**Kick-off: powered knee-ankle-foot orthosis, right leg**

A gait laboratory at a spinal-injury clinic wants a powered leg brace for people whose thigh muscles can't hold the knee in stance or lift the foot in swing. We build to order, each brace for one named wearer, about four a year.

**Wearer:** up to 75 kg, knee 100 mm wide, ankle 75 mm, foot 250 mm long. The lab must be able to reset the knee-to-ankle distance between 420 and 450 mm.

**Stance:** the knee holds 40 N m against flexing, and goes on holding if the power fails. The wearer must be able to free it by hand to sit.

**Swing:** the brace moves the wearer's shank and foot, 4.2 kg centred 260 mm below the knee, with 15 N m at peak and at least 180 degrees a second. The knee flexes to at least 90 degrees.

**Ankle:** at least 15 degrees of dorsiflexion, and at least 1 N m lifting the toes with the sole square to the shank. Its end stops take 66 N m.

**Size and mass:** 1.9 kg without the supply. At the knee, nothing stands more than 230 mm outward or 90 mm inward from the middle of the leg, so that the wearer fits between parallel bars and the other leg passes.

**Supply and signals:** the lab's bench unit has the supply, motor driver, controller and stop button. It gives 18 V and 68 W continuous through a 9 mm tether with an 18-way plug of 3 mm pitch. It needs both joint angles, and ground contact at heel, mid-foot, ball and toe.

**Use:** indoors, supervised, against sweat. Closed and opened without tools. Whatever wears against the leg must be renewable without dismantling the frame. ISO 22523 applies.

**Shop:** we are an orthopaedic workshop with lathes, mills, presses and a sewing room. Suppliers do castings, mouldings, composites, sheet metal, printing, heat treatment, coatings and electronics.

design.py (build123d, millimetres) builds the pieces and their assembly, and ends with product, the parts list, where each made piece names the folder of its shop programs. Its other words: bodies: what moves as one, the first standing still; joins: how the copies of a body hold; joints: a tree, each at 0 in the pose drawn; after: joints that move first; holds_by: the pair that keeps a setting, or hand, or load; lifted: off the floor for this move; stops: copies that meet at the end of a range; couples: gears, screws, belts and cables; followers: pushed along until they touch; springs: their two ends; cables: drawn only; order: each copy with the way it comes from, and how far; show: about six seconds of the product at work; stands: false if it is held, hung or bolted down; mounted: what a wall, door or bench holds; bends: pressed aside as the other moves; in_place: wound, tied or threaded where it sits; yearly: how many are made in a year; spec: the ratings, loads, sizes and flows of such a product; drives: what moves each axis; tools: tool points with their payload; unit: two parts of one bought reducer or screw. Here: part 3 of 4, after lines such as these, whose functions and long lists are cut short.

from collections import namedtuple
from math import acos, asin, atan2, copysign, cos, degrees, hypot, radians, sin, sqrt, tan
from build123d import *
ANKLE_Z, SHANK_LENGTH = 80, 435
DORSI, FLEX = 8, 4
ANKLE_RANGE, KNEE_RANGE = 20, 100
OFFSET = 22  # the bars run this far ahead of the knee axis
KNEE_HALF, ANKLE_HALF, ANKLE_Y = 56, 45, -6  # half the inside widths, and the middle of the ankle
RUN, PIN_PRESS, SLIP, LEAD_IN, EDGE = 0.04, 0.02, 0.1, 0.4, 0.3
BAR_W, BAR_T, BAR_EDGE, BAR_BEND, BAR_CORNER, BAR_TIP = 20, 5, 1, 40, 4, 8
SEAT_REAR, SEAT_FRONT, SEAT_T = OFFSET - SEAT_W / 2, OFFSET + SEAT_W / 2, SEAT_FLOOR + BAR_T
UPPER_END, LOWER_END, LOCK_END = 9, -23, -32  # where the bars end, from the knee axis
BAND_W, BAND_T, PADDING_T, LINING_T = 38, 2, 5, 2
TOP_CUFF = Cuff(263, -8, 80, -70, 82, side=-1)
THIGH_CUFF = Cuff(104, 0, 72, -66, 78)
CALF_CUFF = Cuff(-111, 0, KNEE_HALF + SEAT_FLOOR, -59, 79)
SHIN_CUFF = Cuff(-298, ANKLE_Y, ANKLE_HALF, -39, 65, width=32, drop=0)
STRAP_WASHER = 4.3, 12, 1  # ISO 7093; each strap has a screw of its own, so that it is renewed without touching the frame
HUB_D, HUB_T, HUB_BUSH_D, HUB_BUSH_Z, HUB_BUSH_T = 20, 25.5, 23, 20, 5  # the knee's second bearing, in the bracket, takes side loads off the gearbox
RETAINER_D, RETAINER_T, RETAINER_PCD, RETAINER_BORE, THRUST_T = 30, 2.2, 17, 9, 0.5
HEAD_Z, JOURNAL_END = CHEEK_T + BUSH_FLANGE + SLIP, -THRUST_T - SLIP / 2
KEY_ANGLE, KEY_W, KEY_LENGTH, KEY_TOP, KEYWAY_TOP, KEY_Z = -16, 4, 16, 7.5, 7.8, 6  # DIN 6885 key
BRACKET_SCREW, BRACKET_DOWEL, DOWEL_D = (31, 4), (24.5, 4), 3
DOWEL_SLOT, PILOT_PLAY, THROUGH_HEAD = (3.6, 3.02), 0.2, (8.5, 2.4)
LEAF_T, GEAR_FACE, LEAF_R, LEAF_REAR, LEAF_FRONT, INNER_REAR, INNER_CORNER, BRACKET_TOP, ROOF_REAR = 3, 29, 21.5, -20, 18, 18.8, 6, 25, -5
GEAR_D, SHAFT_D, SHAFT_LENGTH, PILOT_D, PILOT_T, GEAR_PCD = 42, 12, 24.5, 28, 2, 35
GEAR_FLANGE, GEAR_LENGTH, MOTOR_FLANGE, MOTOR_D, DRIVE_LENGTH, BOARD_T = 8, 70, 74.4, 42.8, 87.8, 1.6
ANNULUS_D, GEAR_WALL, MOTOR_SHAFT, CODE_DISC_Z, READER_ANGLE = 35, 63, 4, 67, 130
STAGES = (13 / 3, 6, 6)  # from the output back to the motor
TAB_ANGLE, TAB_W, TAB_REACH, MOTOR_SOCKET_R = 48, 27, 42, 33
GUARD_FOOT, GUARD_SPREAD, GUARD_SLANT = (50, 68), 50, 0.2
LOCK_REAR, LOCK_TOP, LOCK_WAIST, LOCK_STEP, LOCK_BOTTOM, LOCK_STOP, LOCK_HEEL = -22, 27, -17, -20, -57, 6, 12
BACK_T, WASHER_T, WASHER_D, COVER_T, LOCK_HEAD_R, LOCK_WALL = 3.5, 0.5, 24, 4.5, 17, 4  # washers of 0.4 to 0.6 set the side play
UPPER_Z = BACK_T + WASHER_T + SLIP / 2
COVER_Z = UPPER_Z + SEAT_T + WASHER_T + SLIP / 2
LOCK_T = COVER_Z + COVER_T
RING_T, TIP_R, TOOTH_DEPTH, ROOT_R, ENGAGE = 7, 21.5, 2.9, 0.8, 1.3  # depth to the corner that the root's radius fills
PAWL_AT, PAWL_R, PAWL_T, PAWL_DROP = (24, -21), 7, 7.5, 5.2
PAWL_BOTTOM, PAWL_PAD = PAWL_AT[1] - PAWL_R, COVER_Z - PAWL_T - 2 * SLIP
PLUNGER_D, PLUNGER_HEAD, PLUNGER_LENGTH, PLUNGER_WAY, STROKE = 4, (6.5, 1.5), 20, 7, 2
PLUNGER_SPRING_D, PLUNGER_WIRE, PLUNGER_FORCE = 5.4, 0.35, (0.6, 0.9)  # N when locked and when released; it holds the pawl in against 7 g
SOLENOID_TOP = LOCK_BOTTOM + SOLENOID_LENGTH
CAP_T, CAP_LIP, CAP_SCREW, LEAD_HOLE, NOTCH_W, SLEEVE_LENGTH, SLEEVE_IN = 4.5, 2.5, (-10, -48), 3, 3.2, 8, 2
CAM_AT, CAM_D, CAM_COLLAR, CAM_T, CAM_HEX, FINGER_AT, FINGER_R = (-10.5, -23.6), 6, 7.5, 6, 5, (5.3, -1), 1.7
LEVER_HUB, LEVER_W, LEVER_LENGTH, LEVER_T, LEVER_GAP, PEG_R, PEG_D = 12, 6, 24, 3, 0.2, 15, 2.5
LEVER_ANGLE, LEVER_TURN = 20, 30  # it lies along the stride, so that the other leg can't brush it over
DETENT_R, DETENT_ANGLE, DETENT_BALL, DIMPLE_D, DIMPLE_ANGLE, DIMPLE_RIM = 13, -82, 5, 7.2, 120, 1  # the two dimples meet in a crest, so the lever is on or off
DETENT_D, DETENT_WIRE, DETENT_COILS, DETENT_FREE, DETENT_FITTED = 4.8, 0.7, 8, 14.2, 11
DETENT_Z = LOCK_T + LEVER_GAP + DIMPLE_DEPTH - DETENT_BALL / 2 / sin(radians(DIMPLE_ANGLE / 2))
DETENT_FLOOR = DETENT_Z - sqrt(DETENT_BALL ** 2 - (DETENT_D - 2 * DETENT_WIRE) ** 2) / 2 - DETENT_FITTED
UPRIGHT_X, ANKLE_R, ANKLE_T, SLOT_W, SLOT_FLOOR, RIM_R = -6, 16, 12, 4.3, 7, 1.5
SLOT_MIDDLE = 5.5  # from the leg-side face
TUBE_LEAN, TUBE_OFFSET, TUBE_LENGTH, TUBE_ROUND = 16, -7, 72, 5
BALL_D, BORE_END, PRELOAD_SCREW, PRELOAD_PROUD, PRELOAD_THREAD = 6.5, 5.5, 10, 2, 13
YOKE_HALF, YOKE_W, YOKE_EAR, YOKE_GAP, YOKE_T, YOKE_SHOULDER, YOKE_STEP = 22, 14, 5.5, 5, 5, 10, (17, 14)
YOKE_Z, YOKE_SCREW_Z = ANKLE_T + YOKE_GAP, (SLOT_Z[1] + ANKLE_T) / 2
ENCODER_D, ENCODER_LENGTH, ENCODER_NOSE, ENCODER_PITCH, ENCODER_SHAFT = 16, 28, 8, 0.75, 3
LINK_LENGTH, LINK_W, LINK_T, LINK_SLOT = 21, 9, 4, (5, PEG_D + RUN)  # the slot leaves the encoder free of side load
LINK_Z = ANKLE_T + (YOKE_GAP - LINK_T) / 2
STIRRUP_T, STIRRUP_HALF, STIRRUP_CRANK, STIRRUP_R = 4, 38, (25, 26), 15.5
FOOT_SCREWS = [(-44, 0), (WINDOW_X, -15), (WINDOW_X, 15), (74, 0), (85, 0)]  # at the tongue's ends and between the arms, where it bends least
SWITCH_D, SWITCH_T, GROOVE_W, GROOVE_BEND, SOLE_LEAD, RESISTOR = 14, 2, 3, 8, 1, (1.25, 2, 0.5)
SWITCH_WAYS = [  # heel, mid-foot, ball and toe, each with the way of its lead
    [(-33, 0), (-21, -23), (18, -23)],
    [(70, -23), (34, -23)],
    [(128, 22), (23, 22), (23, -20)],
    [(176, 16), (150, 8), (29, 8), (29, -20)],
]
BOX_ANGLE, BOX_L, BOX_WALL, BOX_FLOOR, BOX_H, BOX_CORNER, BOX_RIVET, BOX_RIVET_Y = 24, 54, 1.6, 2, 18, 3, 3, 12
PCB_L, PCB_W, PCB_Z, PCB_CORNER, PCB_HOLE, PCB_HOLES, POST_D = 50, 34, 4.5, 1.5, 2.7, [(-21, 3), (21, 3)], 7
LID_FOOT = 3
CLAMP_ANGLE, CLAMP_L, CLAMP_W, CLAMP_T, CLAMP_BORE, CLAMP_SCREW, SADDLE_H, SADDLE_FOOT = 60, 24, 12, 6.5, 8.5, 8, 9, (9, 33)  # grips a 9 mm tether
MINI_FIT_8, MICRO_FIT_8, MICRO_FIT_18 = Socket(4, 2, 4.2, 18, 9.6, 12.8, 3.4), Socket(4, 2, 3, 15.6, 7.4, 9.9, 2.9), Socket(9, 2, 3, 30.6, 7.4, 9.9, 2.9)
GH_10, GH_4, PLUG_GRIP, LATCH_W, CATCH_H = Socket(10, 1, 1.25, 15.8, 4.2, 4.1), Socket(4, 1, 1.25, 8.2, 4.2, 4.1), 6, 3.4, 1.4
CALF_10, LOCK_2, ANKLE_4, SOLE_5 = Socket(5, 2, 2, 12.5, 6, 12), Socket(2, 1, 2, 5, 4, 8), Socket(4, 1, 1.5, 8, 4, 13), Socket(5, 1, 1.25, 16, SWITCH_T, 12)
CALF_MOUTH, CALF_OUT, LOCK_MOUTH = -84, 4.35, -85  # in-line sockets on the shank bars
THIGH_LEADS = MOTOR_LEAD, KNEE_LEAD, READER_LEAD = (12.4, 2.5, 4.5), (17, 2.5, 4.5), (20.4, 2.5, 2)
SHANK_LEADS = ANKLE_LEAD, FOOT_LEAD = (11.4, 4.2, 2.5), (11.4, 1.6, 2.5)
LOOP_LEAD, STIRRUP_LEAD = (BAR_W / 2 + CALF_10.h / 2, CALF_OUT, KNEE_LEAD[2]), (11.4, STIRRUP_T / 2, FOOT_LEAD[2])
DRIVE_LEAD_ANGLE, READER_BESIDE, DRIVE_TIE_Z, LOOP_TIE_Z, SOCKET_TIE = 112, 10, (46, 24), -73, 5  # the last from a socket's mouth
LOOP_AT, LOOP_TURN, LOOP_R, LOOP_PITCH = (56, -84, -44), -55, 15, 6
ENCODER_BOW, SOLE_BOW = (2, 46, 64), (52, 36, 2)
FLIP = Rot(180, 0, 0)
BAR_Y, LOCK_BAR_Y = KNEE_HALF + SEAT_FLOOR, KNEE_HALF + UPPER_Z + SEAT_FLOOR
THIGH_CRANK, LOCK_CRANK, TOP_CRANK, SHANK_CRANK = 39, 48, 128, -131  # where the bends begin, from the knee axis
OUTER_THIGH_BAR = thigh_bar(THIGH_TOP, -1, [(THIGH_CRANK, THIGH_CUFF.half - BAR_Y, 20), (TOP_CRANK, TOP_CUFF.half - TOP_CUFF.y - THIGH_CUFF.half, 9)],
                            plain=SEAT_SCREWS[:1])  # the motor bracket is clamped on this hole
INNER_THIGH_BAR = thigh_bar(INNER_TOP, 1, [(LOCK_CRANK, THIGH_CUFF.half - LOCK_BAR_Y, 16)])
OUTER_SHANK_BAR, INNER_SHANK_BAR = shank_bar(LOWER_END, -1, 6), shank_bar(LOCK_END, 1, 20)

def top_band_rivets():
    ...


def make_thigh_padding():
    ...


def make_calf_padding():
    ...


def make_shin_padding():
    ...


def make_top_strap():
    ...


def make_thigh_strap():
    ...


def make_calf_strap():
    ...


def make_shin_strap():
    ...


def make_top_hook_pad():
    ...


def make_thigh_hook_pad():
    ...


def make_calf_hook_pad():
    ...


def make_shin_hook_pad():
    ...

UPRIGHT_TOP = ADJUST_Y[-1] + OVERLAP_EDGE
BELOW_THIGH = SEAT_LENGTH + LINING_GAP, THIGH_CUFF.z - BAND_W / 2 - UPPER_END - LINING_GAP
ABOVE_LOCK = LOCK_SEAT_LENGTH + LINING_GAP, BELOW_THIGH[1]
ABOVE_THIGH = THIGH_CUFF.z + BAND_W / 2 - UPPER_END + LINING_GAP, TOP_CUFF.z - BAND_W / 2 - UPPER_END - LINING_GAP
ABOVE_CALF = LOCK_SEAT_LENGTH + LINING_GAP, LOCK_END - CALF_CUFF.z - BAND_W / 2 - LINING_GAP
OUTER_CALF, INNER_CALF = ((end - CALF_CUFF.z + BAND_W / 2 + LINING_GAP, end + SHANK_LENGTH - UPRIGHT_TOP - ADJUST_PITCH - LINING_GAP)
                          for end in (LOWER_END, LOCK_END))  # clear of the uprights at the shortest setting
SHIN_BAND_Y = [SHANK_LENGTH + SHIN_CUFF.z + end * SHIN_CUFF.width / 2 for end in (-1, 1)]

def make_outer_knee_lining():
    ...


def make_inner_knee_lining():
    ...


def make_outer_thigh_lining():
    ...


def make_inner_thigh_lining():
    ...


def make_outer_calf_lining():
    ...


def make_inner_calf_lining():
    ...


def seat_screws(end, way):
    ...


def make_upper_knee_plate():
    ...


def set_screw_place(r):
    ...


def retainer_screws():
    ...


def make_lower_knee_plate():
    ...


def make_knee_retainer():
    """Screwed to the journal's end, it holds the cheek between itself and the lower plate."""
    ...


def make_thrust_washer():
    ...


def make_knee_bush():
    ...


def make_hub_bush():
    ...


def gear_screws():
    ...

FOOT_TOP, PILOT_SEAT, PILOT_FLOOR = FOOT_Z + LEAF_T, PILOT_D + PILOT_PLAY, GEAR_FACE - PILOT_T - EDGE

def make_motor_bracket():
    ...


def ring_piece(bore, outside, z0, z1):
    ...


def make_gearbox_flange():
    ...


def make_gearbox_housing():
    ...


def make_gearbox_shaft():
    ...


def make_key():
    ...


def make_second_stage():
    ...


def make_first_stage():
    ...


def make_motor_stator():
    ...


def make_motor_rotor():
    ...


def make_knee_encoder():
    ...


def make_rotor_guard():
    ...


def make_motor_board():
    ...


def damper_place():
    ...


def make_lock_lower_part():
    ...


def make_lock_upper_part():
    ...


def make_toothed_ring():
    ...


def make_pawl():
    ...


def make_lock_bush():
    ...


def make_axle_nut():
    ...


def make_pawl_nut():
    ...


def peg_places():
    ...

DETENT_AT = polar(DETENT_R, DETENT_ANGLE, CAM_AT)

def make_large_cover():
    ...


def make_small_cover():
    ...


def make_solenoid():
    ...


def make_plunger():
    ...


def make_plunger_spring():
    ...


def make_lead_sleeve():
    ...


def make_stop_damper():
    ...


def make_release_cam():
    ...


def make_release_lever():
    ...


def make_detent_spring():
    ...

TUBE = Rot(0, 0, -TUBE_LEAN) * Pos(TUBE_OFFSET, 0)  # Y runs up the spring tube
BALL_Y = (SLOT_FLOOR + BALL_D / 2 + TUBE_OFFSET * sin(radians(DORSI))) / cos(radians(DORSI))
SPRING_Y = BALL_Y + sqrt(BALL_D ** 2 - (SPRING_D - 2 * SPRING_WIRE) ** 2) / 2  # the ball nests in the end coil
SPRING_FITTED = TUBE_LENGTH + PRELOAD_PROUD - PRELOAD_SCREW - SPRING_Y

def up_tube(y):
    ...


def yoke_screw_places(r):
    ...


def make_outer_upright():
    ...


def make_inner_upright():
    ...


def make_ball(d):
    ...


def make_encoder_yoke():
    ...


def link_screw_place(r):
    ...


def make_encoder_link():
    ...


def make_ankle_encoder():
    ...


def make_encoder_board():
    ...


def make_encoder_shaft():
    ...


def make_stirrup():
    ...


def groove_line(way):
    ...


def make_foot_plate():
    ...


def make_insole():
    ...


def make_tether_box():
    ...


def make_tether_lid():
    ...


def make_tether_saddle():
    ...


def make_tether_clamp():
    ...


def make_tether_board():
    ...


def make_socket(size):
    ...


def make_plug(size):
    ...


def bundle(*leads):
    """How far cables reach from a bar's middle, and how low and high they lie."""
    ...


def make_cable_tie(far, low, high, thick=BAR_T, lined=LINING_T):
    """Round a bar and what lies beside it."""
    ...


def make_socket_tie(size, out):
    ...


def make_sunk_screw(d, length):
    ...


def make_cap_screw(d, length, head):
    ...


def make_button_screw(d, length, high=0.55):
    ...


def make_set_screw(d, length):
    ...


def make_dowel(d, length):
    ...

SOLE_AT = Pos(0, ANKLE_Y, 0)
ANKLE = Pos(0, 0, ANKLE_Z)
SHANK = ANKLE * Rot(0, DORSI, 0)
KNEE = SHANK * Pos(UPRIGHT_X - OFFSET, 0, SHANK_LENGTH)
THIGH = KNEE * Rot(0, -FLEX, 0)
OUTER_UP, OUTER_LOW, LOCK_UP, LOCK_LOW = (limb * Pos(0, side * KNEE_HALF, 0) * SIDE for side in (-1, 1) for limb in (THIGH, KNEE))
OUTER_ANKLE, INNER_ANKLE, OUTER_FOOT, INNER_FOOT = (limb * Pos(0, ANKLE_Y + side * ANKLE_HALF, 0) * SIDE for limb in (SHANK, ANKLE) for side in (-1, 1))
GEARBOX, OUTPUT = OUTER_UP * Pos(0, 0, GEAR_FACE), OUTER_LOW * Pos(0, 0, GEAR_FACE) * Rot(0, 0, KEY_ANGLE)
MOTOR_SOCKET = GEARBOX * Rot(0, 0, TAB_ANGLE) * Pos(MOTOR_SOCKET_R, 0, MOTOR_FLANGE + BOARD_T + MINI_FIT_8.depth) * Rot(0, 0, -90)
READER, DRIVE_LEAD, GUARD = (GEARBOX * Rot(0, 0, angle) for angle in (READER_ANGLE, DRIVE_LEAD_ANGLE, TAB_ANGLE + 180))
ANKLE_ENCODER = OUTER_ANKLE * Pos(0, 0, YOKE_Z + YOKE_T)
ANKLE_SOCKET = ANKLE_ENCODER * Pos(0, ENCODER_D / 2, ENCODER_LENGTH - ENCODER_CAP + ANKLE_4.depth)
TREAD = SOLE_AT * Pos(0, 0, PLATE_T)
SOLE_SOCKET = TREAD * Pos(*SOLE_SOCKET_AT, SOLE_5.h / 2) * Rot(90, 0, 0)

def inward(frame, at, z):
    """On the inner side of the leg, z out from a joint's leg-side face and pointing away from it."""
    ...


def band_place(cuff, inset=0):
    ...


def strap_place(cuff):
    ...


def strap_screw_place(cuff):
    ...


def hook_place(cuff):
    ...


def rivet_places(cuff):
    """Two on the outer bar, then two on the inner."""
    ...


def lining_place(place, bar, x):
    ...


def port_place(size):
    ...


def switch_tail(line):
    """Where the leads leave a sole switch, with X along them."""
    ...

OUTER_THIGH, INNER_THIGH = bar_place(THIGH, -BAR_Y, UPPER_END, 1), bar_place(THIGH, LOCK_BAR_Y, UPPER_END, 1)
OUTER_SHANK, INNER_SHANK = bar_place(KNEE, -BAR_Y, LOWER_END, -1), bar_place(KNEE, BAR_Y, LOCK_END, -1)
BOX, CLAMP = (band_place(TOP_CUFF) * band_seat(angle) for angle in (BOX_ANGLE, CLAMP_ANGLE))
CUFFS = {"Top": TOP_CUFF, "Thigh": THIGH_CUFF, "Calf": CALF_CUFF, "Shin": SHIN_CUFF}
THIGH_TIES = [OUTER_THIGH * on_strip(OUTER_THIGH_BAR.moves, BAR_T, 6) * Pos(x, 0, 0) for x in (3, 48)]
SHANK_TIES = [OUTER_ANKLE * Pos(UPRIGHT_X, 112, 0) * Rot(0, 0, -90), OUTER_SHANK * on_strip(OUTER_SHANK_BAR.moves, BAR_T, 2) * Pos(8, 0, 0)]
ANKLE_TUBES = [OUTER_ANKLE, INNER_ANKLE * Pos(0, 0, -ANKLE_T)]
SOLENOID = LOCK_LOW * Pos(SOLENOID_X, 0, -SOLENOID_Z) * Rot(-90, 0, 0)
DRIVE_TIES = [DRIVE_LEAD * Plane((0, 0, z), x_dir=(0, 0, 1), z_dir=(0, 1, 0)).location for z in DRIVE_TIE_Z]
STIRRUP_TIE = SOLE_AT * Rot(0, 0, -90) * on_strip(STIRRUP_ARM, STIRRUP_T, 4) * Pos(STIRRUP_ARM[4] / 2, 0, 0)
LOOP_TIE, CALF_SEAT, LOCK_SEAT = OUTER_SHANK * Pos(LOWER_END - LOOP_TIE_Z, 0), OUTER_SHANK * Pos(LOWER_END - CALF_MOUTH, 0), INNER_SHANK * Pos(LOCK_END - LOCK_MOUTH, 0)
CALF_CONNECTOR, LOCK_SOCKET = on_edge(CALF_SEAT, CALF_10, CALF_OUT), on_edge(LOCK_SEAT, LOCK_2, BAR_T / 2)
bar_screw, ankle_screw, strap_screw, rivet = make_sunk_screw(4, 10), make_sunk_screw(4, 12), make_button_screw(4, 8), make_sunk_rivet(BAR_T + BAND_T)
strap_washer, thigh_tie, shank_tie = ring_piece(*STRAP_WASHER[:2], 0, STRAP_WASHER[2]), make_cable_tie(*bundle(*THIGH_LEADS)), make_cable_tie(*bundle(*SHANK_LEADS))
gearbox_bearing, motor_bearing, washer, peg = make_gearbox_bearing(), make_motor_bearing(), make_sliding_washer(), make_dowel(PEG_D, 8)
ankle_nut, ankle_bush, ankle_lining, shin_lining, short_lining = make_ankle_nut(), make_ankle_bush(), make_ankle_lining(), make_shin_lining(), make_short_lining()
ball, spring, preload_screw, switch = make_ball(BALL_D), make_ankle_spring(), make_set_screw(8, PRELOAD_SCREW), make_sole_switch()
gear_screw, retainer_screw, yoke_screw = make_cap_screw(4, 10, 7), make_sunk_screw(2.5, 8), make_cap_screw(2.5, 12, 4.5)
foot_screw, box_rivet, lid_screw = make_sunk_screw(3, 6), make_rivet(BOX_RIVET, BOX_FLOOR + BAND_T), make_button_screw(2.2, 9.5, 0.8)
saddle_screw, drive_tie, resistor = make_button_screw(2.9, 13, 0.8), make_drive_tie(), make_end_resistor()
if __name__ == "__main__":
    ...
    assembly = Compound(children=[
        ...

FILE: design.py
        band_place(THIGH_CUFF, BAND_T) * make_thigh_padding(),  # Thigh padding-1
        band_place(CALF_CUFF, BAND_T) * make_calf_padding(),  # Calf padding-1
        band_place(SHIN_CUFF, BAND_T) * make_shin_padding(),  # Shin padding-1
        strap_place(TOP_CUFF) * make_top_strap(),  # Top strap-1
        strap_place(THIGH_CUFF) * make_thigh_strap(),  # Thigh strap-1
        strap_place(CALF_CUFF) * make_calf_strap(),  # Calf strap-1
        strap_place(SHIN_CUFF) * make_shin_strap(),  # Shin strap-1
        hook_place(TOP_CUFF) * make_top_hook_pad(),  # Top hook pad-1
        hook_place(THIGH_CUFF) * make_thigh_hook_pad(),  # Thigh hook pad-1
        hook_place(CALF_CUFF) * make_calf_hook_pad(),  # Calf hook pad-1
        hook_place(SHIN_CUFF) * make_shin_hook_pad(),  # Shin hook pad-1
        *[place * rivet for cuff in CUFFS.values() for place in rivet_places(cuff)],  # Band rivet
        *[strap_screw_place(cuff) * strap_washer for cuff in CUFFS.values()],  # Strap washer
        *[strap_screw_place(cuff) * Pos(0, 0, STRAP_WASHER[2]) * strap_screw for cuff in CUFFS.values()],  # Strap screw
        lining_place(OUTER_THIGH, OUTER_THIGH_BAR, BELOW_THIGH[0]) * make_outer_knee_lining(),  # Outer knee lining-1
        lining_place(INNER_THIGH, INNER_THIGH_BAR, ABOVE_LOCK[0]) * make_inner_knee_lining(),  # Inner knee lining-1
        lining_place(OUTER_THIGH, OUTER_THIGH_BAR, ABOVE_THIGH[0]) * make_outer_thigh_lining(),  # Outer thigh lining-1
        lining_place(INNER_THIGH, INNER_THIGH_BAR, ABOVE_THIGH[0]) * make_inner_thigh_lining(),  # Inner thigh lining-1
        lining_place(OUTER_SHANK, OUTER_SHANK_BAR, ABOVE_CALF[0] + LOWER_END - LOCK_END) * short_lining,  # Short lining-1
        lining_place(INNER_SHANK, INNER_SHANK_BAR, ABOVE_CALF[0]) * short_lining,  # Short lining-2
        lining_place(OUTER_SHANK, OUTER_SHANK_BAR, OUTER_CALF[0]) * make_outer_calf_lining(),  # Outer calf lining-1
        lining_place(INNER_SHANK, INNER_SHANK_BAR, INNER_CALF[0]) * make_inner_calf_lining(),  # Inner calf lining-1
        *[place * shin_lining for place in (OUTER_ANKLE * Pos(0, 0, -LINING_T), INNER_ANKLE)],  # Shin lining
        *[place * ankle_lining for place in (OUTER_ANKLE * Pos(0, 0, -LINING_T), INNER_ANKLE)],  # Ankle lining

        OUTER_UP * make_upper_knee_plate(),  # Upper knee plate-1
        OUTER_UP * make_knee_bush(),  # Knee bush-1
        OUTER_LOW * make_lower_knee_plate(),  # Lower knee plate-1
        OUTER_UP * Pos(0, 0, -THRUST_T) * make_thrust_washer(),  # Thrust washer-1
        OUTER_LOW * Pos(0, 0, JOURNAL_END) * FLIP * make_knee_retainer(),  # Knee retainer-1
        *[OUTER_LOW * Pos(*at, JOURNAL_END - RETAINER_T) * FLIP * retainer_screw for at in retainer_screws()],  # Retainer screw
        OUTER_LOW * set_screw_place(KEY_TOP + 6) * make_set_screw(4, 6),  # Hub set screw-1
        OUTER_UP * make_motor_bracket(),  # Motor bracket-1
        OUTER_UP * Pos(0, 0, HUB_BUSH_Z) * make_hub_bush(),  # Hub bush-1
        OUTER_UP * Pos(*BRACKET_DOWEL, FOOT_TOP - 10) * make_dowel(DOWEL_D, 10),  # Bracket dowel-1
        OUTER_UP * Pos(*BRACKET_SCREW, FOOT_TOP) * make_cap_screw(4, 12, 7),  # Bracket screw-1
        OUTER_UP * Pos(*seat_screws(UPPER_END, 1)[0], THROUGH_HEAD[1]) * FLIP * make_button_screw(4, 14),  # Through screw-1
        *[GEARBOX * Pos(*at, -LEAF_T) * FLIP * gear_screw for at in gear_screws()],  # Gearbox screw
        GEARBOX * make_gearbox_flange(),  # Gearbox flange-1
        GEARBOX * make_gearbox_housing(),  # Gearbox housing-1
        *[GEARBOX * Pos(0, 0, z) * gearbox_bearing for z in (-PILOT_T, 9)],  # Gearbox bearing
        OUTPUT * make_gearbox_shaft(),  # Gearbox shaft-1
        OUTPUT * make_key(),  # Key-1
        GEARBOX * make_second_stage(),  # Second planet stage-1
        GEARBOX * make_first_stage(),  # First planet stage-1
        GEARBOX * make_motor_rotor(),  # Motor rotor-1
        GEARBOX * make_motor_stator(),  # Motor stator-1
        *[GEARBOX * Pos(0, 0, z) * motor_bearing for z in (GEAR_LENGTH, GEAR_LENGTH + 10)],  # Motor bearing
        READER * make_knee_encoder(),  # Knee encoder-1
        GEARBOX * Rot(0, 0, TAB_ANGLE) * make_motor_board(),  # Motor board-1
        MOTOR_SOCKET * make_socket(MINI_FIT_8),  # Motor socket-1
        MOTOR_SOCKET * make_plug(MINI_FIT_8),  # Motor plug-1
        GUARD * make_rotor_guard(),  # Rotor guard-1

        LOCK_LOW * make_lock_lower_part(),  # Lock lower part-1
        LOCK_UP * Pos(0, 0, -UPPER_Z) * make_lock_upper_part(),  # Lock upper part-1
        LOCK_UP * Pos(0, 0, RING_T - SEAT_T - UPPER_Z) * make_toothed_ring(),  # Toothed ring-1
        inward(LOCK_UP, (0, 0), UPPER_Z) * make_lock_bush(),  # Lock bush-1
        *[inward(LOCK_LOW, (0, 0), z) * washer for z in (BACK_T, COVER_Z - WASHER_T)],  # Sliding washer
        LOCK_LOW * Pos(0, 0, -PAWL_PAD - SLIP) * make_pawl(),  # Pawl-1
        inward(LOCK_LOW, (0, 0), 0) * make_axle_nut(),  # Axle nut-1
        inward(LOCK_LOW, PAWL_AT, 0) * make_pawl_nut(),  # Pawl nut-1
        LOCK_LOW * make_large_cover(),  # Large cover-1
        LOCK_LOW * make_small_cover(),  # Small cover-1
        inward(LOCK_LOW, (0, 0), LOCK_T) * make_sunk_screw(5, 12),  # Axle screw-1
        inward(LOCK_LOW, PAWL_AT, LOCK_T) * bar_screw,  # Pivot screw-1
        inward(LOCK_LOW, CAP_SCREW, LOCK_T + CAP_T) * make_sunk_screw(3, 10),  # Cover screw-1
        SOLENOID * Pos(0, 0, SOLENOID_TOP) * make_solenoid(),  # Solenoid-1
        SOLENOID * Pos(0, 0, LOCK_BOTTOM) * make_lead_sleeve(),  # Lead sleeve-1
        SOLENOID * Pos(0, 0, PAWL_BOTTOM) * make_plunger(),  # Plunger-1
        SOLENOID * Pos(0, 0, SOLENOID_TOP) * make_plunger_spring(),  # Plunger spring-1
        LOCK_LOW * Pos(0, 0, -BACK_T - COVER_Z) * damper_place() * make_stop_damper(),  # Stop damper-1
        LOCK_LOW * Pos(*CAM_AT, -COVER_Z) * make_release_cam(),  # Release cam-1
        LOCK_LOW * Pos(*CAM_AT, -LOCK_T - LEVER_GAP) * Rot(0, 0, LEVER_ANGLE) * make_release_lever(),  # Release lever-1
        inward(LOCK_LOW, CAM_AT, LOCK_T + LEVER_GAP + LEVER_T) * ring_piece(2.7, 6, 0, 0.5),  # Lever washer-1
        inward(LOCK_LOW, CAM_AT, LOCK_T + LEVER_GAP + LEVER_T + 0.5) * make_button_screw(2.5, 6),  # Lever screw-1
        inward(LOCK_LOW, DETENT_AT, DETENT_Z) * make_ball(DETENT_BALL),  # Detent ball-1
        inward(LOCK_LOW, DETENT_AT, DETENT_FLOOR) * make_detent_spring(),  # Detent spring-1
        *[inward(LOCK_LOW, at, COVER_Z + 0.3) * peg for at in peg_places()],  # Lever stop

        OUTER_ANKLE * make_outer_upright(),  # Outer upright-1
        INNER_ANKLE * make_inner_upright(),  # Inner upright-1
        *[place * ankle_nut for place in (OUTER_ANKLE, INNER_ANKLE * FLIP)],  # Ankle nut
        *[place * Pos(0, 0, ANKLE_T) * ankle_screw for place in (OUTER_ANKLE, INNER_ANKLE * FLIP)],  # Ankle screw
        *[place * Pos(0, 0, SLOT_MIDDLE - STIRRUP_T / 2) * ankle_bush for place in (OUTER_FOOT, INNER_FOOT * FLIP)],  # Ankle bush
        *[place * up_tube(BALL_Y) * ball for place in ANKLE_TUBES],  # Ball
        *[place * up_tube(SPRING_Y) * spring for place in ANKLE_TUBES],  # Ankle spring
        *[place * up_tube(TUBE_LENGTH + PRELOAD_PROUD) * preload_screw for place in ANKLE_TUBES],  # Preload screw
        OUTER_ANKLE * make_encoder_yoke(),  # Encoder yoke-1
        *[OUTER_ANKLE * place * yoke_screw for place in yoke_screw_places(YOKE_HALF)],  # Yoke screw
        ANKLE_ENCODER * make_ankle_encoder(),  # Ankle encoder-1
        ANKLE_ENCODER * make_encoder_board(),  # Encoder board-1
        ANKLE_SOCKET * make_socket(ANKLE_4),  # Ankle socket-1
        ANKLE_SOCKET * make_plug(ANKLE_4),  # Ankle plug-1
        OUTER_FOOT * Pos(0, 0, YOKE_Z + YOKE_T) * make_encoder_shaft(),  # Encoder shaft-1
        OUTER_FOOT * Pos(0, 0, LINK_Z) * make_encoder_link(),  # Encoder link-1
        OUTER_FOOT * Pos(0, 0, LINK_Z) * link_screw_place(ENCODER_SHAFT / 2 + 3) * make_set_screw(2, 3),  # Link set screw-1
        OUTER_FOOT * Pos(0, -LINK_LENGTH, LINK_Z + LINK_T - 12) * make_dowel(PEG_D, 12),  # Link pin-1

        SOLE_AT * make_stirrup(),  # Stirrup-1
        SOLE_AT * make_foot_plate(),  # Foot plate-1
        TREAD * make_insole(),  # Insole-1
        *[TREAD * Pos(*at) * foot_screw for at in FOOT_SCREWS],  # Foot screw
        *[TREAD * Pos(*line[0]) * switch for line in SWITCH_WAYS],  # Sole switch
        *[switch_tail(line) * resistor for line in SWITCH_WAYS],  # End resistor
        SOLE_SOCKET * make_socket(SOLE_5),  # Sole socket-1
        SOLE_SOCKET * make_plug(SOLE_5),  # Sole plug-1

        CALF_CONNECTOR * make_socket(CALF_10),  # Calf connector-1
        CALF_CONNECTOR * make_plug(CALF_10),  # Calf plug-1
        LOCK_SOCKET * make_socket(LOCK_2),  # Lock socket-1
        LOCK_SOCKET * make_plug(LOCK_2),  # Lock plug-1
        *[place * thigh_tie for place in THIGH_TIES],  # Thigh tie
        *[place * shank_tie for place in SHANK_TIES],  # Shank tie
        *[place * drive_tie for place in DRIVE_TIES],  # Drive tie
        LOOP_TIE * make_cable_tie(*bundle(LOOP_LEAD)),  # Loop tie-1
        CALF_SEAT * Pos(SOCKET_TIE, 0) * make_socket_tie(CALF_10, CALF_OUT),  # Calf tie-1
        LOCK_SEAT * Pos(SOCKET_TIE, 0) * make_socket_tie(LOCK_2, BAR_T / 2),  # Lock tie-1
        STIRRUP_TIE * make_cable_tie(*bundle(STIRRUP_LEAD), thick=STIRRUP_T, lined=0),  # Stirrup tie-1
        CLAMP * make_tether_saddle(),  # Tether saddle-1
        CLAMP * make_tether_clamp(),  # Tether clamp-1
        *[CLAMP * Pos(side * CLAMP_SCREW, 0, SADDLE_H + CLAMP_T) * saddle_screw for side in (-1, 1)],  # Saddle screw
        BOX * make_tether_box(),  # Tether box-1
        BOX * make_tether_lid(),  # Tether lid-1
        BOX * Pos(0, 0, PCB_Z) * make_tether_board(),  # Tether board-1
        *[band_place(TOP_CUFF) * place * Pos(0, 0, BOX_FLOOR) * box_rivet for place in top_band_rivets()],  # Box rivet
        *[BOX * Pos(*at, PCB_Z + BOARD_T + LID_FOOT) * lid_screw for at in PCB_HOLES],  # Lid screw
        port_place(MICRO_FIT_18) * make_socket(MICRO_FIT_18),  # Tether socket-1
        port_place(MICRO_FIT_8) * make_socket(MICRO_FIT_8),  # Drive socket-1
        port_place(MICRO_FIT_8) * make_plug(MICRO_FIT_8),  # Drive plug-1
        port_place(GH_10) * make_socket(GH_10),  # Shank socket-1
        port_place(GH_10) * make_plug(GH_10),  # Shank plug-1
        port_place(GH_4) * make_socket(GH_4),  # Encoder socket-1
        port_place(GH_4) * make_plug(GH_4),  # Encoder plug-1
    ])


def point(frame, x=0, y=0, z=0):
    return list((frame * Pos(x, y, z)).position)


def way(frame, x, y, z):
    return list(((frame * Pos(x, y, z)).position - frame.position).normalized())


def copies(name, *numbers):
    return [f"{name}-{n}" for n in numbers]


def ones(*names):
    return [f"{name}-1" for name in names]


def put(names, direction=None, travel=25):
    return {"put": names, "from": direction, "travel": travel} if direction else {"put": names}


def made(material, finish, *names):
    return {name: {"folder": name.lower().replace(" ", "_"), "material": material, "finish": finish} for name in names}


def bought(unit, finish, grams, **more):
    return {"bought": unit, "finish": finish, "grams": grams, **more}

def run(body, frame, *marks):
    """Points of a cable on one body: (x, y, z) and the way in which it runs there."""
    return [[body, point(frame, *mark[:3]), way(frame, *mark[3:])] for mark in marks]


def up_the_thigh(lead, port):
    """Behind the outer thigh bar, under the hook pad and through two ties, to a plug of the tether box."""
    across, out, _ = lead
    return [*run("thigh", THIGH, *((OFFSET - across, -THIGH_CUFF.half - out, THIGH_CUFF.z + z, 0, 0, 1) for z in (-BAND_W / 2, BAND_W / 2))),
            *(mark for tie in THIGH_TIES for mark in run("thigh", tie, (0, across, out, 1, 0, 0))), *run("thigh", port_place(port), (0, 0, PLUG_GRIP, 0, 0, -1))]


def up_the_shank(lead):
    """Along the front edge of the outer bars, through two ties and under both straps, to the calf connector."""
    across, out, _ = lead
    x, low, high = UPRIGHT_X + across, ANKLE_Y - ANKLE_HALF - out, -BAR_Y - out
    lower_tie, upper_tie = (run("shank", tie, (0, across, out, -1, 0, 0)) for tie in SHANK_TIES)
    return [*lower_tie, *run("shank", SHANK, (x, low, SHIN_BAND_Y[1], 0, 0, 1), (x, low - BAR_T, UPRIGHT_TOP, 0, 0, 1)), *upper_tie,
            *run("shank", SHANK, (x, high, SHANK_LENGTH + SHANK_CRANK, 0, 0, 1), (x, high, SHANK_LENGTH + CALF_MOUTH - CALF_10.depth, 0, 0, 1))]


def slack_loop():
    """One turn in front of the knee, which pays out as it bends."""
    frame = KNEE * Pos(*LOOP_AT) * Rot(0, 0, LOOP_TURN)
    return [mark for k in range(5) for mark in run("shank", frame * Rot(0, 90 * k, 0), (-LOOP_R, LOOP_PITCH * (2 - k) / 4, 0, 0, -0.07, 1))]


def sole_lead(line, side):
    edges = groove_line(line).edges()
    marks = [(edges[0] @ 0 + (edges[0] % 0) * SWITCH_D / 2, edges[0] % 0), *((edge @ 1, edge % 1) for edge in edges)]
    return run("foot", TREAD, *((at.X - side * ahead.Y, at.Y + side * ahead.X, SWITCH_T / 2, *ahead) for at, ahead in marks))


def along_the_gearbox(lead, angle):
    """Through the two ties that keep the motor's cables off its rotor."""
    return run("thigh", DRIVE_LEAD * Rot(0, 0, angle), *(((GEAR_D + lead[2]) / 2 + SLIP, 0, z, 0, 0, -1) for z in DRIVE_TIE_Z))


OUT, IN, UP = [0, -1, 0], [0, 1, 0], [0, 0, 1]
UP_SHANK, DOWN_SHANK, UP_TUBE = way(SHANK, 0, 0, 1), way(SHANK, 0, 0, -1), way(OUTER_ANKLE * TUBE, 0, 1, 0)
BEHIND_SHANK, AHEAD_SHANK = way(SHANK, -1, 0, 0), way(SHANK, 1, 0, 0)
OFF_BOX, OFF_CLAMP = way(BOX, 0, 0, 1), way(CLAMP, 0, 0, 1)
BEHIND_CALF = KNEE * Pos(CALF_CUFF.rear + CALF_CUFF.half, 0, CALF_CUFF.z + BAND_W / 2 - 2)
GEARMOTOR = "flat brushless motor 45 mm 18 V 3.54 A with Hall sensors and 500-count optical encoder, on planetary gearbox 42 mm 156:1"
LOCK_SOLENOID = (f"tubular pull solenoid 11 x 19, 27 ohm, 18 V 12 W at 25% duty, 1.5 N at {STROKE} mm when warm, "
                 f"with plunger and return spring of {PLUNGER_FORCE[0]} N fitted and {PLUNGER_FORCE[1]} N pulled in")
SHAFT_ENCODER = "optical incremental shaft encoder 16 mm, 4096 counts, 5 V"
GEARMOTOR_COPIES = [*ones("Gearbox flange", "Gearbox housing", "Gearbox shaft", "Second planet stage", "First planet stage", "Motor rotor", "Motor stator",
                          "Knee encoder", "Motor board", "Motor socket"), *copies("Gearbox bearing", 1, 2), *copies("Motor bearing", 1, 2)]
LEVER_COPIES = ones("Release cam", "Release lever", "Lever washer", "Lever screw")
ENCODER_COPIES = ones("Ankle encoder", "Encoder board", "Ankle socket")
SOLE_COPIES = [*copies("Sole switch", 1, 2, 3, 4), "Sole socket-1"]
TIES = {"Thigh tie-1": "Outer thigh bar-1", "Thigh tie-2": "Outer thigh bar-1", "Shank tie-1": "Outer upright-1", "Shank tie-2": "Outer shank bar-1",
        "Drive tie-1": "Gearbox housing-1", "Drive tie-2": "Gearbox housing-1", "Loop tie-1": "Outer shank bar-1", "Calf tie-1": "Outer shank bar-1",
        "Lock tie-1": "Inner shank bar-1", "Stirrup tie-1": "Stirrup-1"}
FOAM, STEEL = "#2f8fd8 foam", "stainless steel"
BALL_TRAVEL, DETENT_TRAVEL = [-1.3, 1.1], 1.6


def band_rivets(*cuffs):
    """The copies on the outer bar, and those on the inner."""
    firsts = [4 * list(CUFFS).index(cuff) + 1 for cuff in cuffs]
    return [copies("Band rivet", *(first + skip + k for first in firsts for k in (0, 1))) for skip in (0, 2)]


def riveted(*cuffs):
    return [put(rivets, side) for rivets, side in zip(band_rivets(*cuffs), (OUT, IN))]


product = {
    "name": "Powered knee-ankle-foot orthosis",
    "yearly": 4,
    "pieces": {
        **made("aluminium 6061-T6", "aluminium", "Encoder yoke", "Encoder link"),
        **made("aluminium 6061-T6", "grey aluminium", "Small cover"),
        **made("aluminium 7075-T6", "grey aluminium", "Large cover", "Release lever", "Upper knee plate", "Lower knee plate", "Knee retainer"),
        **made("aluminium 7075-T6", "aluminium", "Outer thigh bar", "Inner thigh bar", "Outer shank bar", "Inner shank bar", "Outer upright", "Inner upright", "Motor bracket"),
        **made("aluminium 7075-T6", "white paint", "Top band", "Thigh band", "Calf band", "Shin band"),
        **made("fabric", "white fabric", "Top strap", "Thigh strap", "Calf strap", "Shin strap"),  # nylon loop webbing
        **made("fabric", "grey fabric", "Top hook pad", "Thigh hook pad", "Calf hook pad", "Shin hook pad"),  # self-adhesive moulded hook tape, 15 N/cm2 in shear
        **made("foam", FOAM, "Top padding", "Thigh padding", "Calf padding", "Shin padding", "Outer knee lining", "Inner knee lining", "Outer thigh lining",
               "Inner thigh lining", "Short lining", "Outer calf lining", "Inner calf lining", "Shin lining", "Ankle lining", "Insole"),
        **made("titanium grade 2", "titanium", "Lock lower part", "Lock upper part"),
        **made("stainless steel 420", STEEL, "Toothed ring", "Pawl"),
        **made("stainless spring steel 301", STEEL, "Stirrup"),
        **made("stainless steel 303", STEEL, "Axle nut", "Pawl nut", "Ankle nut", "Release cam"),
        **made("phosphor bronze", "bronze", "Knee bush", "Hub bush", "Lock bush", "Ankle bush"),
        **made("acetal (POM)", "white plastic", "Sliding washer", "Thrust washer"),
        **made("spring steel", "steel", "Ankle spring", "Detent spring"),
        **made("PP", "white plastic", "Foot plate"),
        **made("PA12", "white plastic", "Tether box", "Tether lid", "Tether saddle", "Tether clamp", "Rotor guard"),
        **made("FR4", "green plastic", "Tether board"),
        "Gearbox flange": bought(GEARMOTOR, "brass", 68, threads=[{"male": False, "d": 4, "pitch": 0.7, "from": [*at, 0], "to": [*at, GEAR_FLANGE + 1]} for at in gear_screws()]),
        "Gearbox housing": bought(GEARMOTOR, STEEL, 185),
        "Gearbox bearing": bought(GEARMOTOR, "steel", 6),
        "Gearbox shaft": bought(GEARMOTOR, "steel", 98),
        "Second planet stage": bought(GEARMOTOR, "steel", 57),
        "First planet stage": bought(GEARMOTOR, "steel", 46),
        "Motor rotor": bought(GEARMOTOR, STEEL, 52),
        "Motor stator": bought(GEARMOTOR, "aluminium", 50),
        "Motor bearing": bought(GEARMOTOR, "steel", 1),
        "Knee encoder": bought(GEARMOTOR, "black plastic", 1),
        "Motor board": bought(GEARMOTOR, "#2e8b4f plastic", 6),
        "Motor socket": bought(GEARMOTOR, "#e6e6cf plastic", 3),
        "Key": bought("parallel key DIN 6885 A 4x4x16", "steel", 2),
        "Solenoid": bought(LOCK_SOLENOID, "zinc steel", 12),
        "Plunger": bought(LOCK_SOLENOID, "steel", 2),
        "Plunger spring": bought(LOCK_SOLENOID, "steel", 0.1),
        "Stop damper": bought("rubber buffer plug 4.3 x 4", "black rubber", 0.1, material="rubber NBR"),
        "Ankle encoder": bought(SHAFT_ENCODER, "chrome", 15, threads=[{"male": True, "d": ENCODER_NOSE, "pitch": ENCODER_PITCH, "from": [0, 0, 0], "to": [0, 0, -YOKE_T]}]),
        "Encoder shaft": bought(SHAFT_ENCODER, "steel", 1),
        "Encoder board": bought(SHAFT_ENCODER, "#2e8b4f plastic", 0.3),
        "Ankle socket": bought(SHAFT_ENCODER, "black plastic", 0.7),
        "Ankle plug": bought("keyed plug 4-way, 1.5 mm pitch, 1 A", "black plastic", 0.2),
        "Sole switch": bought("sealed dome switch 14 x 2, normally open, 24 V 50 mA", "black plastic", 0.4),
        "End resistor": bought("chip resistor 0805, 10 k, 0.125 W", "black plastic", 0.01),
        "Sole socket": bought("flat keyed in-line socket 5-way, 24 V 1 A", "black plastic", 0.6),
        "Sole plug": bought("flat keyed in-line plug 5-way, 24 V 1 A", "black plastic", 0.2),
        "Calf connector": bought("keyed in-line socket 10-way, 2 mm pitch, 50 V 1 A", "white plastic", 1.2),
        "Calf plug": bought("keyed in-line plug 10-way, 2 mm pitch, 50 V 1 A", "white plastic", 0.8),
        "Lock socket": bought("keyed in-line socket 2-way, 2 mm pitch, 50 V 1 A", "white plastic", 0.2),
        "Lock plug": bought("keyed in-line plug 2-way, 2 mm pitch, 50 V 1 A", "white plastic", 0.1),
        "Lead sleeve": bought("silicone sleeve 2 x 3 x 10", "black rubber", 0.1, material="silicone"),
        **{f"{name} tie": bought("cable tie 2.5 x 100", "#b8b8b8 plastic", 0.2, material="PA6") for name in ("Thigh", "Shank", "Loop", "Calf", "Lock", "Stirrup")},
        "Drive tie": bought("cable tie 2.5 x 200", "#b8b8b8 plastic", 0.4, material="PA6"),
        "Motor plug": bought("Mini-Fit plug 8-way, 9 A", "#e6e6cf plastic", 2),
        "Tether socket": bought("Micro-Fit header 18-way, 5 A", "black plastic", 3),
        "Drive socket": bought("Micro-Fit header 8-way, 5 A", "black plastic", 1.5),
        "Drive plug": bought("Micro-Fit plug 8-way, 5 A", "black plastic", 1),
        "Shank socket": bought("JST GH header 10-way, 1 A", "white plastic", 0.4),
        "Shank plug": bought("JST GH plug 10-way, 1 A", "white plastic", 0.3),
        "Encoder socket": bought("JST GH header 4-way, 1 A", "white plastic", 0.2),
        "Encoder plug": bought("JST GH plug 4-way, 1 A", "white plastic", 0.1),
        "Band rivet": bought("solid copper rivet 4 x 12 with 90 degree countersunk head", "copper", 1.4, material="copper", set=True),
        "Box rivet": {"bought": "RIVET 3x4", "finish": "copper"},
        "Strap washer": bought("large washer ISO 7093, 4.3 x 12 x 1", STEEL, 0.8),
        **{name: {"bought": size, "finish": STEEL} for name, size in {
            "Bar screw": "ISO10642 M4x10", "Pivot screw": "ISO10642 M4x10", "Axle screw": "ISO10642 M5x12", "Cover screw": "ISO10642 M3x10", "Foot screw": "ISO10642 M3x6",
            "Retainer screw": "ISO10642 M2.5x8", "Through screw": "ISO7380 M4x14", "Gearbox screw": "ISO4762 M4x10", "Bracket screw": "ISO4762 M4x12", "Yoke screw": "ISO4762 M2.5x12",
            "Lever screw": "ISO7380 M2.5x6", "Lid screw": "TAPPING 2.2x9.5", "Saddle screw": "TAPPING 2.9x13", "Hub set screw": "ISO4026 M4x6", "Preload screw": "ISO4026 M8x10",
            "Link set screw": "ISO4026 M2x3", "Bracket dowel": "ISO2338 3x10", "Lever stop": "ISO2338 2.5x8", "Link pin": "ISO2338 2.5x12", "Lever washer": "ISO7089 M2.5",
            "Strap screw": "ISO7380 M4x8", "Ankle screw": "ISO10642 M4x12", "Ball": "BALL 6.5", "Detent ball": "BALL 5"}.items()},
    },
    "bodies": {
        "thigh": ones("Upper knee plate", "Outer thigh bar", "Inner thigh bar", "Lock upper part"),
        "shank": [*ones("Outer shank bar", "Inner shank bar", "Calf band", "Shin band", "Calf padding", "Shin padding", "Calf strap", "Shin strap", "Calf hook pad", "Shin hook pad",
                        "Outer calf lining", "Inner calf lining", "Lower knee plate", "Knee retainer", "Hub set screw", "Gearbox shaft", "Key", "Lock lower part", "Axle nut", "Pawl nut",
                        "Large cover", "Small cover", "Axle screw", "Cover screw", "Solenoid", "Plunger spring", "Stop damper", "Detent spring", "Outer upright", "Inner upright",
                        "Encoder yoke", "Ankle plug", "Calf connector", "Calf plug", "Lock socket", "Lock plug", "Lead sleeve", "Loop tie", "Calf tie", "Lock tie"),
                  *ENCODER_COPIES, *copies("Bar screw", *range(4, 14)), "Pivot screw-1", *copies("Retainer screw", 1, 2, 3),
                  *(copy for side in band_rivets("Calf", "Shin") for copy in side), *copies("Strap washer", 3, 4), *copies("Strap screw", 3, 4),
                  *(copy for name in ("Short lining", "Shin lining", "Ankle lining", "Sliding washer", "Lever stop", "Ankle nut", "Ankle screw", "Ankle spring", "Preload screw",
                                      "Yoke screw", "Shank tie") for copy in copies(name, 1, 2))],
        "foot": [*ones("Stirrup", "Foot plate", "Insole", "Sole plug", "Stirrup tie", "Encoder shaft", "Encoder link", "Link set screw", "Link pin"),
                 *SOLE_COPIES, *copies("End resistor", 1, 2, 3, 4), *copies("Ankle bush", 1, 2), *copies("Foot screw", 1, 2, 3, 4, 5)],
        "rotor": ones("Motor rotor"),
        "first stage": ones("First planet stage"),
        "second stage": ones("Second planet stage"),
        "plunger": ones("Plunger"),
        "pawl": ones("Pawl"),
        "lever": LEVER_COPIES,
        "detent": ones("Detent ball"),
        "outer ball": ["Ball-1"],
        "inner ball": ["Ball-2"],
    },
    # Every screw in metal has medium thread locker, and each strap hooks onto its pad and is opened for donning; neither is listed
    "joins": [
        ["Knee bush-1", "Upper knee plate-1", "press"], ["Hub bush-1", "Motor bracket-1", "press"], ["Bracket dowel-1", "Upper knee plate-1", "press"], ["Key-1", "Gearbox shaft-1", "press"],
        ["Lock bush-1", "Lock upper part-1", "press"], ["Lock bush-1", "Toothed ring-1", "press"], ["Stop damper-1", "Lock lower part-1", "press"],
        ["Rotor guard-1", "Gearbox housing-1", "glue"], ["Link pin-1", "Stirrup-1", "glue"], ["Lead sleeve-1", "Solenoid-1", "glue"], ["Insole-1", "Foot plate-1", "press"],
        *([tie, bar, "tie"] for tie, bar in TIES.items()), ["Calf tie-1", "Calf connector-1", "tie"], ["Lock tie-1", "Lock socket-1", "tie"],
        *([copy, "Insole-1", "glue"] for copy in SOLE_COPIES),
        *([f"End resistor-{n}", f"Sole switch-{n}", "solder"] for n in (1, 2, 3, 4)),
        *([f"Lever stop-{n}", "Large cover-1", "press"] for n in (1, 2)),
        *([f"Ankle bush-{n}", "Stirrup-1", "press"] for n in (1, 2)),
        *([f"{cuff} {layer}-1", f"{cuff} band-1", "glue"] for cuff in CUFFS for layer in ("padding", "hook pad")),
        *([f"{cuff} hook pad-1", f"{bar}-1", "glue"] for cuff, bar in zip(CUFFS, ("Inner thigh bar", "Outer thigh bar", "Outer shank bar", "Outer upright"))),
        *([lined, f"{side} {bar}-1", "glue"] for n, side in ((1, "Outer"), (2, "Inner")) for lined, bar in (
            (f"{side} knee lining-1", "thigh bar"), (f"{side} thigh lining-1", "thigh bar"), (f"Short lining-{n}", "shank bar"), (f"{side} calf lining-1", "shank bar"),
            (f"Shin lining-{n}", "upright"), (f"Ankle lining-{n}", "upright"))),
        *([f"{port} socket-1", "Tether board-1", "solder"] for port in ("Tether", "Drive", "Shank", "Encoder")),
        *([f"{port} plug-1", f"{port} socket-1", "press"] for port in ("Motor", "Drive", "Shank", "Encoder", "Lock", "Ankle", "Sole")), ["Calf plug-1", "Calf connector-1", "press"],
    ],
    "joints": [
        # Only flexion waits for the solenoid or the release lever; extension ratchets past the pawl at any time
        {"name": "knee", "type": "hinge", "on": "thigh", "moves": "shank", "at": point(KNEE), "axis": IN, "range": [-FLEX, KNEE_RANGE - FLEX],
         "after": {"lock": STROKE}, "lifted": True},
        {"name": "ankle", "type": "hinge", "on": "shank", "moves": "foot", "at": point(ANKLE), "axis": OUT, "range": [-DORSI, ANKLE_RANGE - DORSI],
         "holds_by": "load", "lifted": True},  # the wearer's foot sets it; unloaded, the springs lift the toes to the front stop
        {"name": "lock", "type": "slide", "on": "shank", "moves": "plunger", "at": point(SOLENOID, 0, 0, PAWL_BOTTOM), "axis": DOWN_SHANK, "range": [0, STROKE]},
        {"name": "pawl", "type": "hinge", "on": "shank", "moves": "pawl", "at": point(LOCK_LOW, *PAWL_AT, -COVER_Z / 2), "axis": OUT, "range": [0, PAWL_DROP]},
        # The cam itself pushes pawl and plunger down against the spring, without power
        {"name": "release", "type": "hinge", "on": "shank", "moves": "lever", "at": point(LOCK_LOW, *CAM_AT, -LOCK_T), "axis": IN, "range": [0, LEVER_TURN],
         "after": {"lock": STROKE}, "holds_by": ["Detent ball-1", "Release lever-1"]},
        {"name": "detent", "type": "slide", "on": "shank", "moves": "detent", "at": point(LOCK_LOW, *DETENT_AT, -DETENT_Z), "axis": OUT, "range": [0, DETENT_TRAVEL]},
        *({"name": name, "type": "hinge", "on": "thigh", "moves": name, "at": point(GEARBOX, 0, 0, z), "axis": IN}
          for name, z in (("rotor", MOTOR_FLANGE), ("first stage", 50), ("second stage", 35))),
        *({"name": name, "type": "slide", "on": "shank", "moves": name, "at": point(place * up_tube(BALL_Y)), "axis": UP_TUBE, "range": BALL_TRAVEL}
          for name, place in zip(("outer ball", "inner ball"), ANKLE_TUBES)),
    ],
    "stops": [
        *({"joint": "knee", "at": end - FLEX, "between": ["Lower knee plate-1", "Upper knee plate-1"]} for end in (0, KNEE_RANGE)),
        {"joint": "ankle", "at": -DORSI, "between": ["Stirrup-1", "Outer upright-1"]},
        {"joint": "ankle", "at": ANKLE_RANGE - DORSI, "between": ["Stirrup-1", "Outer upright-1"]},
        {"joint": "lock", "at": STROKE, "between": ["Plunger-1", "Solenoid-1"]},
        {"joint": "release", "at": 0, "between": ["Release lever-1", "Lever stop-1"]},
        {"joint": "release", "at": LEVER_TURN, "between": ["Release lever-1", "Lever stop-2"]},
    ],
    "couples": [
        {"follows": "second stage", "drive": "knee", "ratio": STAGES[0], "between": ["Second planet stage-1", "Gearbox shaft-1"], "unit": True},
        {"follows": "first stage", "drive": "second stage", "ratio": STAGES[1], "between": ["First planet stage-1", "Second planet stage-1"], "unit": True},
        {"follows": "rotor", "drive": "first stage", "ratio": STAGES[2], "between": ["Motor rotor-1", "First planet stage-1"], "unit": True},
    ],
    "followers": [
        {"joint": "pawl", "between": ["Pawl-1", "Plunger-1"], "toward": 1},
        {"joint": "detent", "between": ["Detent ball-1", "Release lever-1"], "toward": -1},
        {"joint": "outer ball", "between": ["Ball-1", "Stirrup-1"], "toward": -1},
        {"joint": "inner ball", "between": ["Ball-2", "Stirrup-1"], "toward": -1},
    ],
    "bends": [["Stop damper-1", "Lock upper part-1"]],
    "springs": [
        {"copy": "Plunger spring-1", "from": ["shank", point(SOLENOID, 0, 0, SOLENOID_TOP)], "to": ["plunger", point(SOLENOID, 0, 0, PAWL_BOTTOM - PLUNGER_HEAD[1])]},
        {"copy": "Detent spring-1", "from": ["shank", point(LOCK_LOW, *DETENT_AT, -DETENT_FLOOR)], "to": ["detent", point(LOCK_LOW, *DETENT_AT, -DETENT_FLOOR - DETENT_FITTED)]},
        *({"copy": f"Ankle spring-{n}", "from": [body, point(place * up_tube(SPRING_Y))], "to": ["shank", point(place * up_tube(SPRING_Y + SPRING_FITTED))]}
          for n, body, place in zip((1, 2), ("outer ball", "inner ball"), ANKLE_TUBES)),
    ],
    "drives": [
        {"joint": "knee", "by": ["Motor stator-1", "Motor rotor-1"], "rated": 10.88, "peak": 15, "speed": 258},  # no brake: in stance the lock holds the inner side only, and until the outer side has a lock too, it has no more than the motor's help
        {"joint": "lock", "by": ["Solenoid-1", "Plunger-1"], "rated": 1.5, "peak": 3, "speed": 400},
    ],
    "tools": [{"on": "Shin band-1", "at": point(KNEE, 0, 0, -260), "payload_kg": 4.2}],  # the wearer's shank and foot, as one mass at their centre
    # Supply, motor driver, controller and latching stop button are in the bench unit, whose tether is clamped in the saddle and plugs into the 18-way socket.
    # Motor rail: 18 V, 3.54 A rated and 5 A peak, from the bench unit's three-phase driver. Tether board, then the 8-core motor cable
    #   (3 x 0.5 mm2 phases; three Hall signals, 5 V and ground).
    # Lock rail: 18 V, from the bench unit's peak-and-hold low-side driver: 0.67 A for 40 ms to pull in, then chopped to 35% (0.23 A, 1.5 W) through the swing.
    #   250 mA slow fuse, which opens if the driver sticks, and freewheel diode on the tether board; 10-core shank cable, calf connector, twin lead, lock socket.
    # The driver reads the plunger from the rise of the coil's current, whose inductance trebles as it seats. If the plunger is down uncalled (the lever is over),
    #   or the lead is shorted, the bench unit cuts the rail, sounds its alarm and starts no step.
    # To release, the solenoid pulls and the motor extends the knee to its stop, which takes the load off the pawl. The pawl falls, and only then the motor flexes;
    #   if the knee's count halts at the first catch, it extends and tries again.
    # Sensor rail: 5 V, 0.15 A, from the bench unit's regulator. Knee encoder by its 4-core lead; ankle encoder (4 cores) and four sole switches
    #   (5 cores, pulled up on the tether board) through the calf connector and the shank cable, each to a controller input.
    # Each sole switch has 10 k across it and reads 0 V under load, 2.5 V in the air and 5 V with a broken or unplugged lead, at which the lock stays in.
    # The knee's count is zeroed on its extension stop before the brace is put on; the flexion stop backs up the controller's limit.
    # The stop button cuts both 18 V rails: the motor goes dead and the plunger's spring locks the knee's inner side; the outer side may still fold until it has a lock too.
    "cables": [
        {"d": MOTOR_LEAD[2], "finish": "light grey rubber", "through": [
            *run("thigh", MOTOR_SOCKET, (0, 0, PLUG_GRIP, 0, 0, 1)),
            *run("thigh", DRIVE_LEAD, (23.7, -14.8, 112, 0.53, 0.85, 0), (MOTOR_SOCKET_R, 0, 95, 0, 0, -1), (MOTOR_SOCKET_R - 1, 0, MOTOR_FLANGE, -0.15, 0, -1)),
            *along_the_gearbox(MOTOR_LEAD, 0), *run("thigh", GEARBOX, (-4, 31, 0, 0.35, 0.85, -1)),
            *run("thigh", THIGH, (8, -70, 60, 0.1, -0.1, 1)), *up_the_thigh(MOTOR_LEAD, MICRO_FIT_8)]},
        {"d": READER_LEAD[2], "finish": "light grey rubber", "through": [
            *run("thigh", READER, (16, 0, CODE_DISC_Z, 1, 0, 0), (22, 0, CODE_DISC_Z, 1, 0, 0), (29, 0, 60, 0, 0, -1)),
            *along_the_gearbox(READER_LEAD, READER_BESIDE), *run("thigh", GEARBOX, (-11, 29, 0, 0.15, 0.85, -1)),
            *run("thigh", THIGH, (-3, -71, 60, 0.2, -0.1, 1)), *up_the_thigh(READER_LEAD, GH_4)]},
        {"d": KNEE_LEAD[2], "finish": "#f2f0ee plastic", "through": [
            *run("shank", CALF_CONNECTOR, (0, 0, PLUG_GRIP, 0, 0, 1)), *run("shank", LOOP_TIE, (0, *LOOP_LEAD[:2], -1, 0, 0)), *slack_loop(),
            *run("thigh", THIGH, (46, -80, 12, -0.5, 0, 1), (20, -82, 42, -0.9, 0, 1)), *up_the_thigh(KNEE_LEAD, GH_10)]},
        {"d": 2, "finish": "black rubber", "through": [
            *run("shank", SOLENOID, (0, 0, LOCK_BOTTOM, 0, 0, -1), (0, 0, LOCK_BOTTOM - SLEEVE_LENGTH, 0, 0, -1)), *run("shank", LOCK_SOCKET, (0, 0, PLUG_GRIP, 0, 0, -1))]},
        {"d": 2, "finish": "black rubber", "through": [  # glued along the calf band
            *run("shank", LOCK_SOCKET, (0, 0, -LOCK_2.depth, 0, 0, -1), (0, 6.5, -LOCK_2.depth - 6.5, 0, 1, 0)),
            *(mark for turn in (30, 60, 90, 125, 160) for mark in run("shank", BEHIND_CALF * Rot(0, 0, turn), (0, CALF_CUFF.half + 1.3, 0, -1, 0, 0))),
            *run("shank", CALF_SEAT, *((CALF_10.depth - 2, side * BAR_W / 2, BAR_T + 1.3, 0, 1, 0) for side in (-1, 1)))]},
        {"d": ANKLE_LEAD[2], "finish": "black rubber", "through": [
            *run("shank", ANKLE_SOCKET, (0, 0, PLUG_GRIP, 0, 0, 1), (0, 16, PLUG_GRIP + 16, 0, 1, 0)),
            *run("shank", OUTER_ANKLE, (*ENCODER_BOW, 0.05, 0.5, -1), (6, 86, 9, 0, 1, -0.3)), *up_the_shank(ANKLE_LEAD)]},
        {"d": FOOT_LEAD[2], "finish": "black rubber", "through": [
            *run("foot", SOLE_SOCKET, (0, 0, PLUG_GRIP, 0, 0, 1), (-1.5, 9, PLUG_GRIP + 8, -0.4, 1, 0)), *run("foot", STIRRUP_TIE, (0, *STIRRUP_LEAD[:2], 1, 0, 0)),
            *run("foot", OUTER_FOOT, (20, -18, 3.5, 0.6, 1, 0)),
            *run("shank", OUTER_ANKLE, (*SOLE_BOW, 0, 1, 0), (15, 88, 2, -0.8, 1, 0)), *up_the_shank(FOOT_LEAD)]},
        *({"d": SOLE_LEAD, "finish": finish, "through": sole_lead(line, side * SOLE_LEAD)} for line in SWITCH_WAYS for side, finish in ((0.55, "red rubber"), (-0.55, "black rubber"))),
    ],
    "order": [  # the three frames are riveted first, with their bars held parallel in a jig
        put(["Outer thigh bar-1"]), put(ones("Top band", "Thigh band"), IN), put(["Inner thigh bar-1"], IN), *riveted("Top", "Thigh"),
        put(["Tether box-1"], OFF_BOX), put(copies("Box rivet", 1, 2), OFF_BOX), put(["Tether saddle-1"], OFF_CLAMP), put(copies("Box rivet", 3, 4), OFF_CLAMP),
        {"group": "cheek", "steps": [put(["Upper knee plate-1"]), put(["Knee bush-1"], OUT), put(["Bracket dowel-1"], OUT)]},
        put(["@cheek"], IN), put(["Bar screw-1"], OUT),
        {"group": "drive", "steps": [  # the gearbox screws are tightened once the hub is on the shaft, with the plate turned aside for each
            put(GEARMOTOR_COPIES), put(["Key-1"], way(OUTPUT, 1, 0, 0), 10),
            {"group": "bracket", "steps": [put(["Motor bracket-1"]), put(["Hub bush-1"], OUT)]},
            put(["@bracket"], IN, 50), put(copies("Gearbox screw", 1, 2, 3, 4), IN, 30), put(["Lower knee plate-1"], IN, 40),
            put(["Rotor guard-1"], way(GUARD, GUARD_SLANT, 0, 1), 45), put(["Motor plug-1"], OUT)]},
        put(["@drive"], OUT, 60), put(["Thrust washer-1"], IN), put(["Knee retainer-1"], IN), put(copies("Retainer screw", 1, 2, 3), IN),
        put(["Bracket screw-1"], OUT, 30), put(["Through screw-1"], IN), put(["Hub set screw-1"], way(OUTPUT, 1, 0, 0), 35),
        {"group": "lock head", "steps": [put(["Lock upper part-1"]), put(["Toothed ring-1"], IN), put(["Lock bush-1"], IN)]},
        put(["@lock head"], OUT), put(copies("Bar screw", 2, 3), IN),
        {"group": "lock base", "steps": [
            put(["Lock lower part-1"]), put(ones("Axle nut", "Pawl nut"), OUT), put(["Stop damper-1"], UP_SHANK, 10), put(ones("Pawl", "Sliding washer"), IN)]},
        put(["@lock base"], OUT), put(["Sliding washer-2"], IN),
        {"group": "cover", "steps": [
            put(["Large cover-1"]), put(copies("Lever stop", 1, 2), IN), put(["Release cam-1"], OUT), put(["Detent spring-1"], IN), put(["Detent ball-1"], IN),
            put(["Release lever-1"], IN), put(["Lever washer-1"], IN), put(["Lever screw-1"], IN)]},
        put(["@cover"], IN), put(ones("Axle screw", "Pivot screw"), IN), put(ones("Solenoid", "Plunger", "Plunger spring"), DOWN_SHANK, 40), put(["Lead sleeve-1"], DOWN_SHANK),
        put(["Small cover-1"], IN), put(["Cover screw-1"], IN),
        {"group": "calf frame", "steps": [put(["Calf band-1"]), put(["Outer shank bar-1"], OUT), put(["Inner shank bar-1"], IN), *riveted("Calf")]},
        put(["@calf frame"], DOWN_SHANK, 50), put(copies("Bar screw", 4, 5), OUT), put(copies("Bar screw", 9, 10), IN),
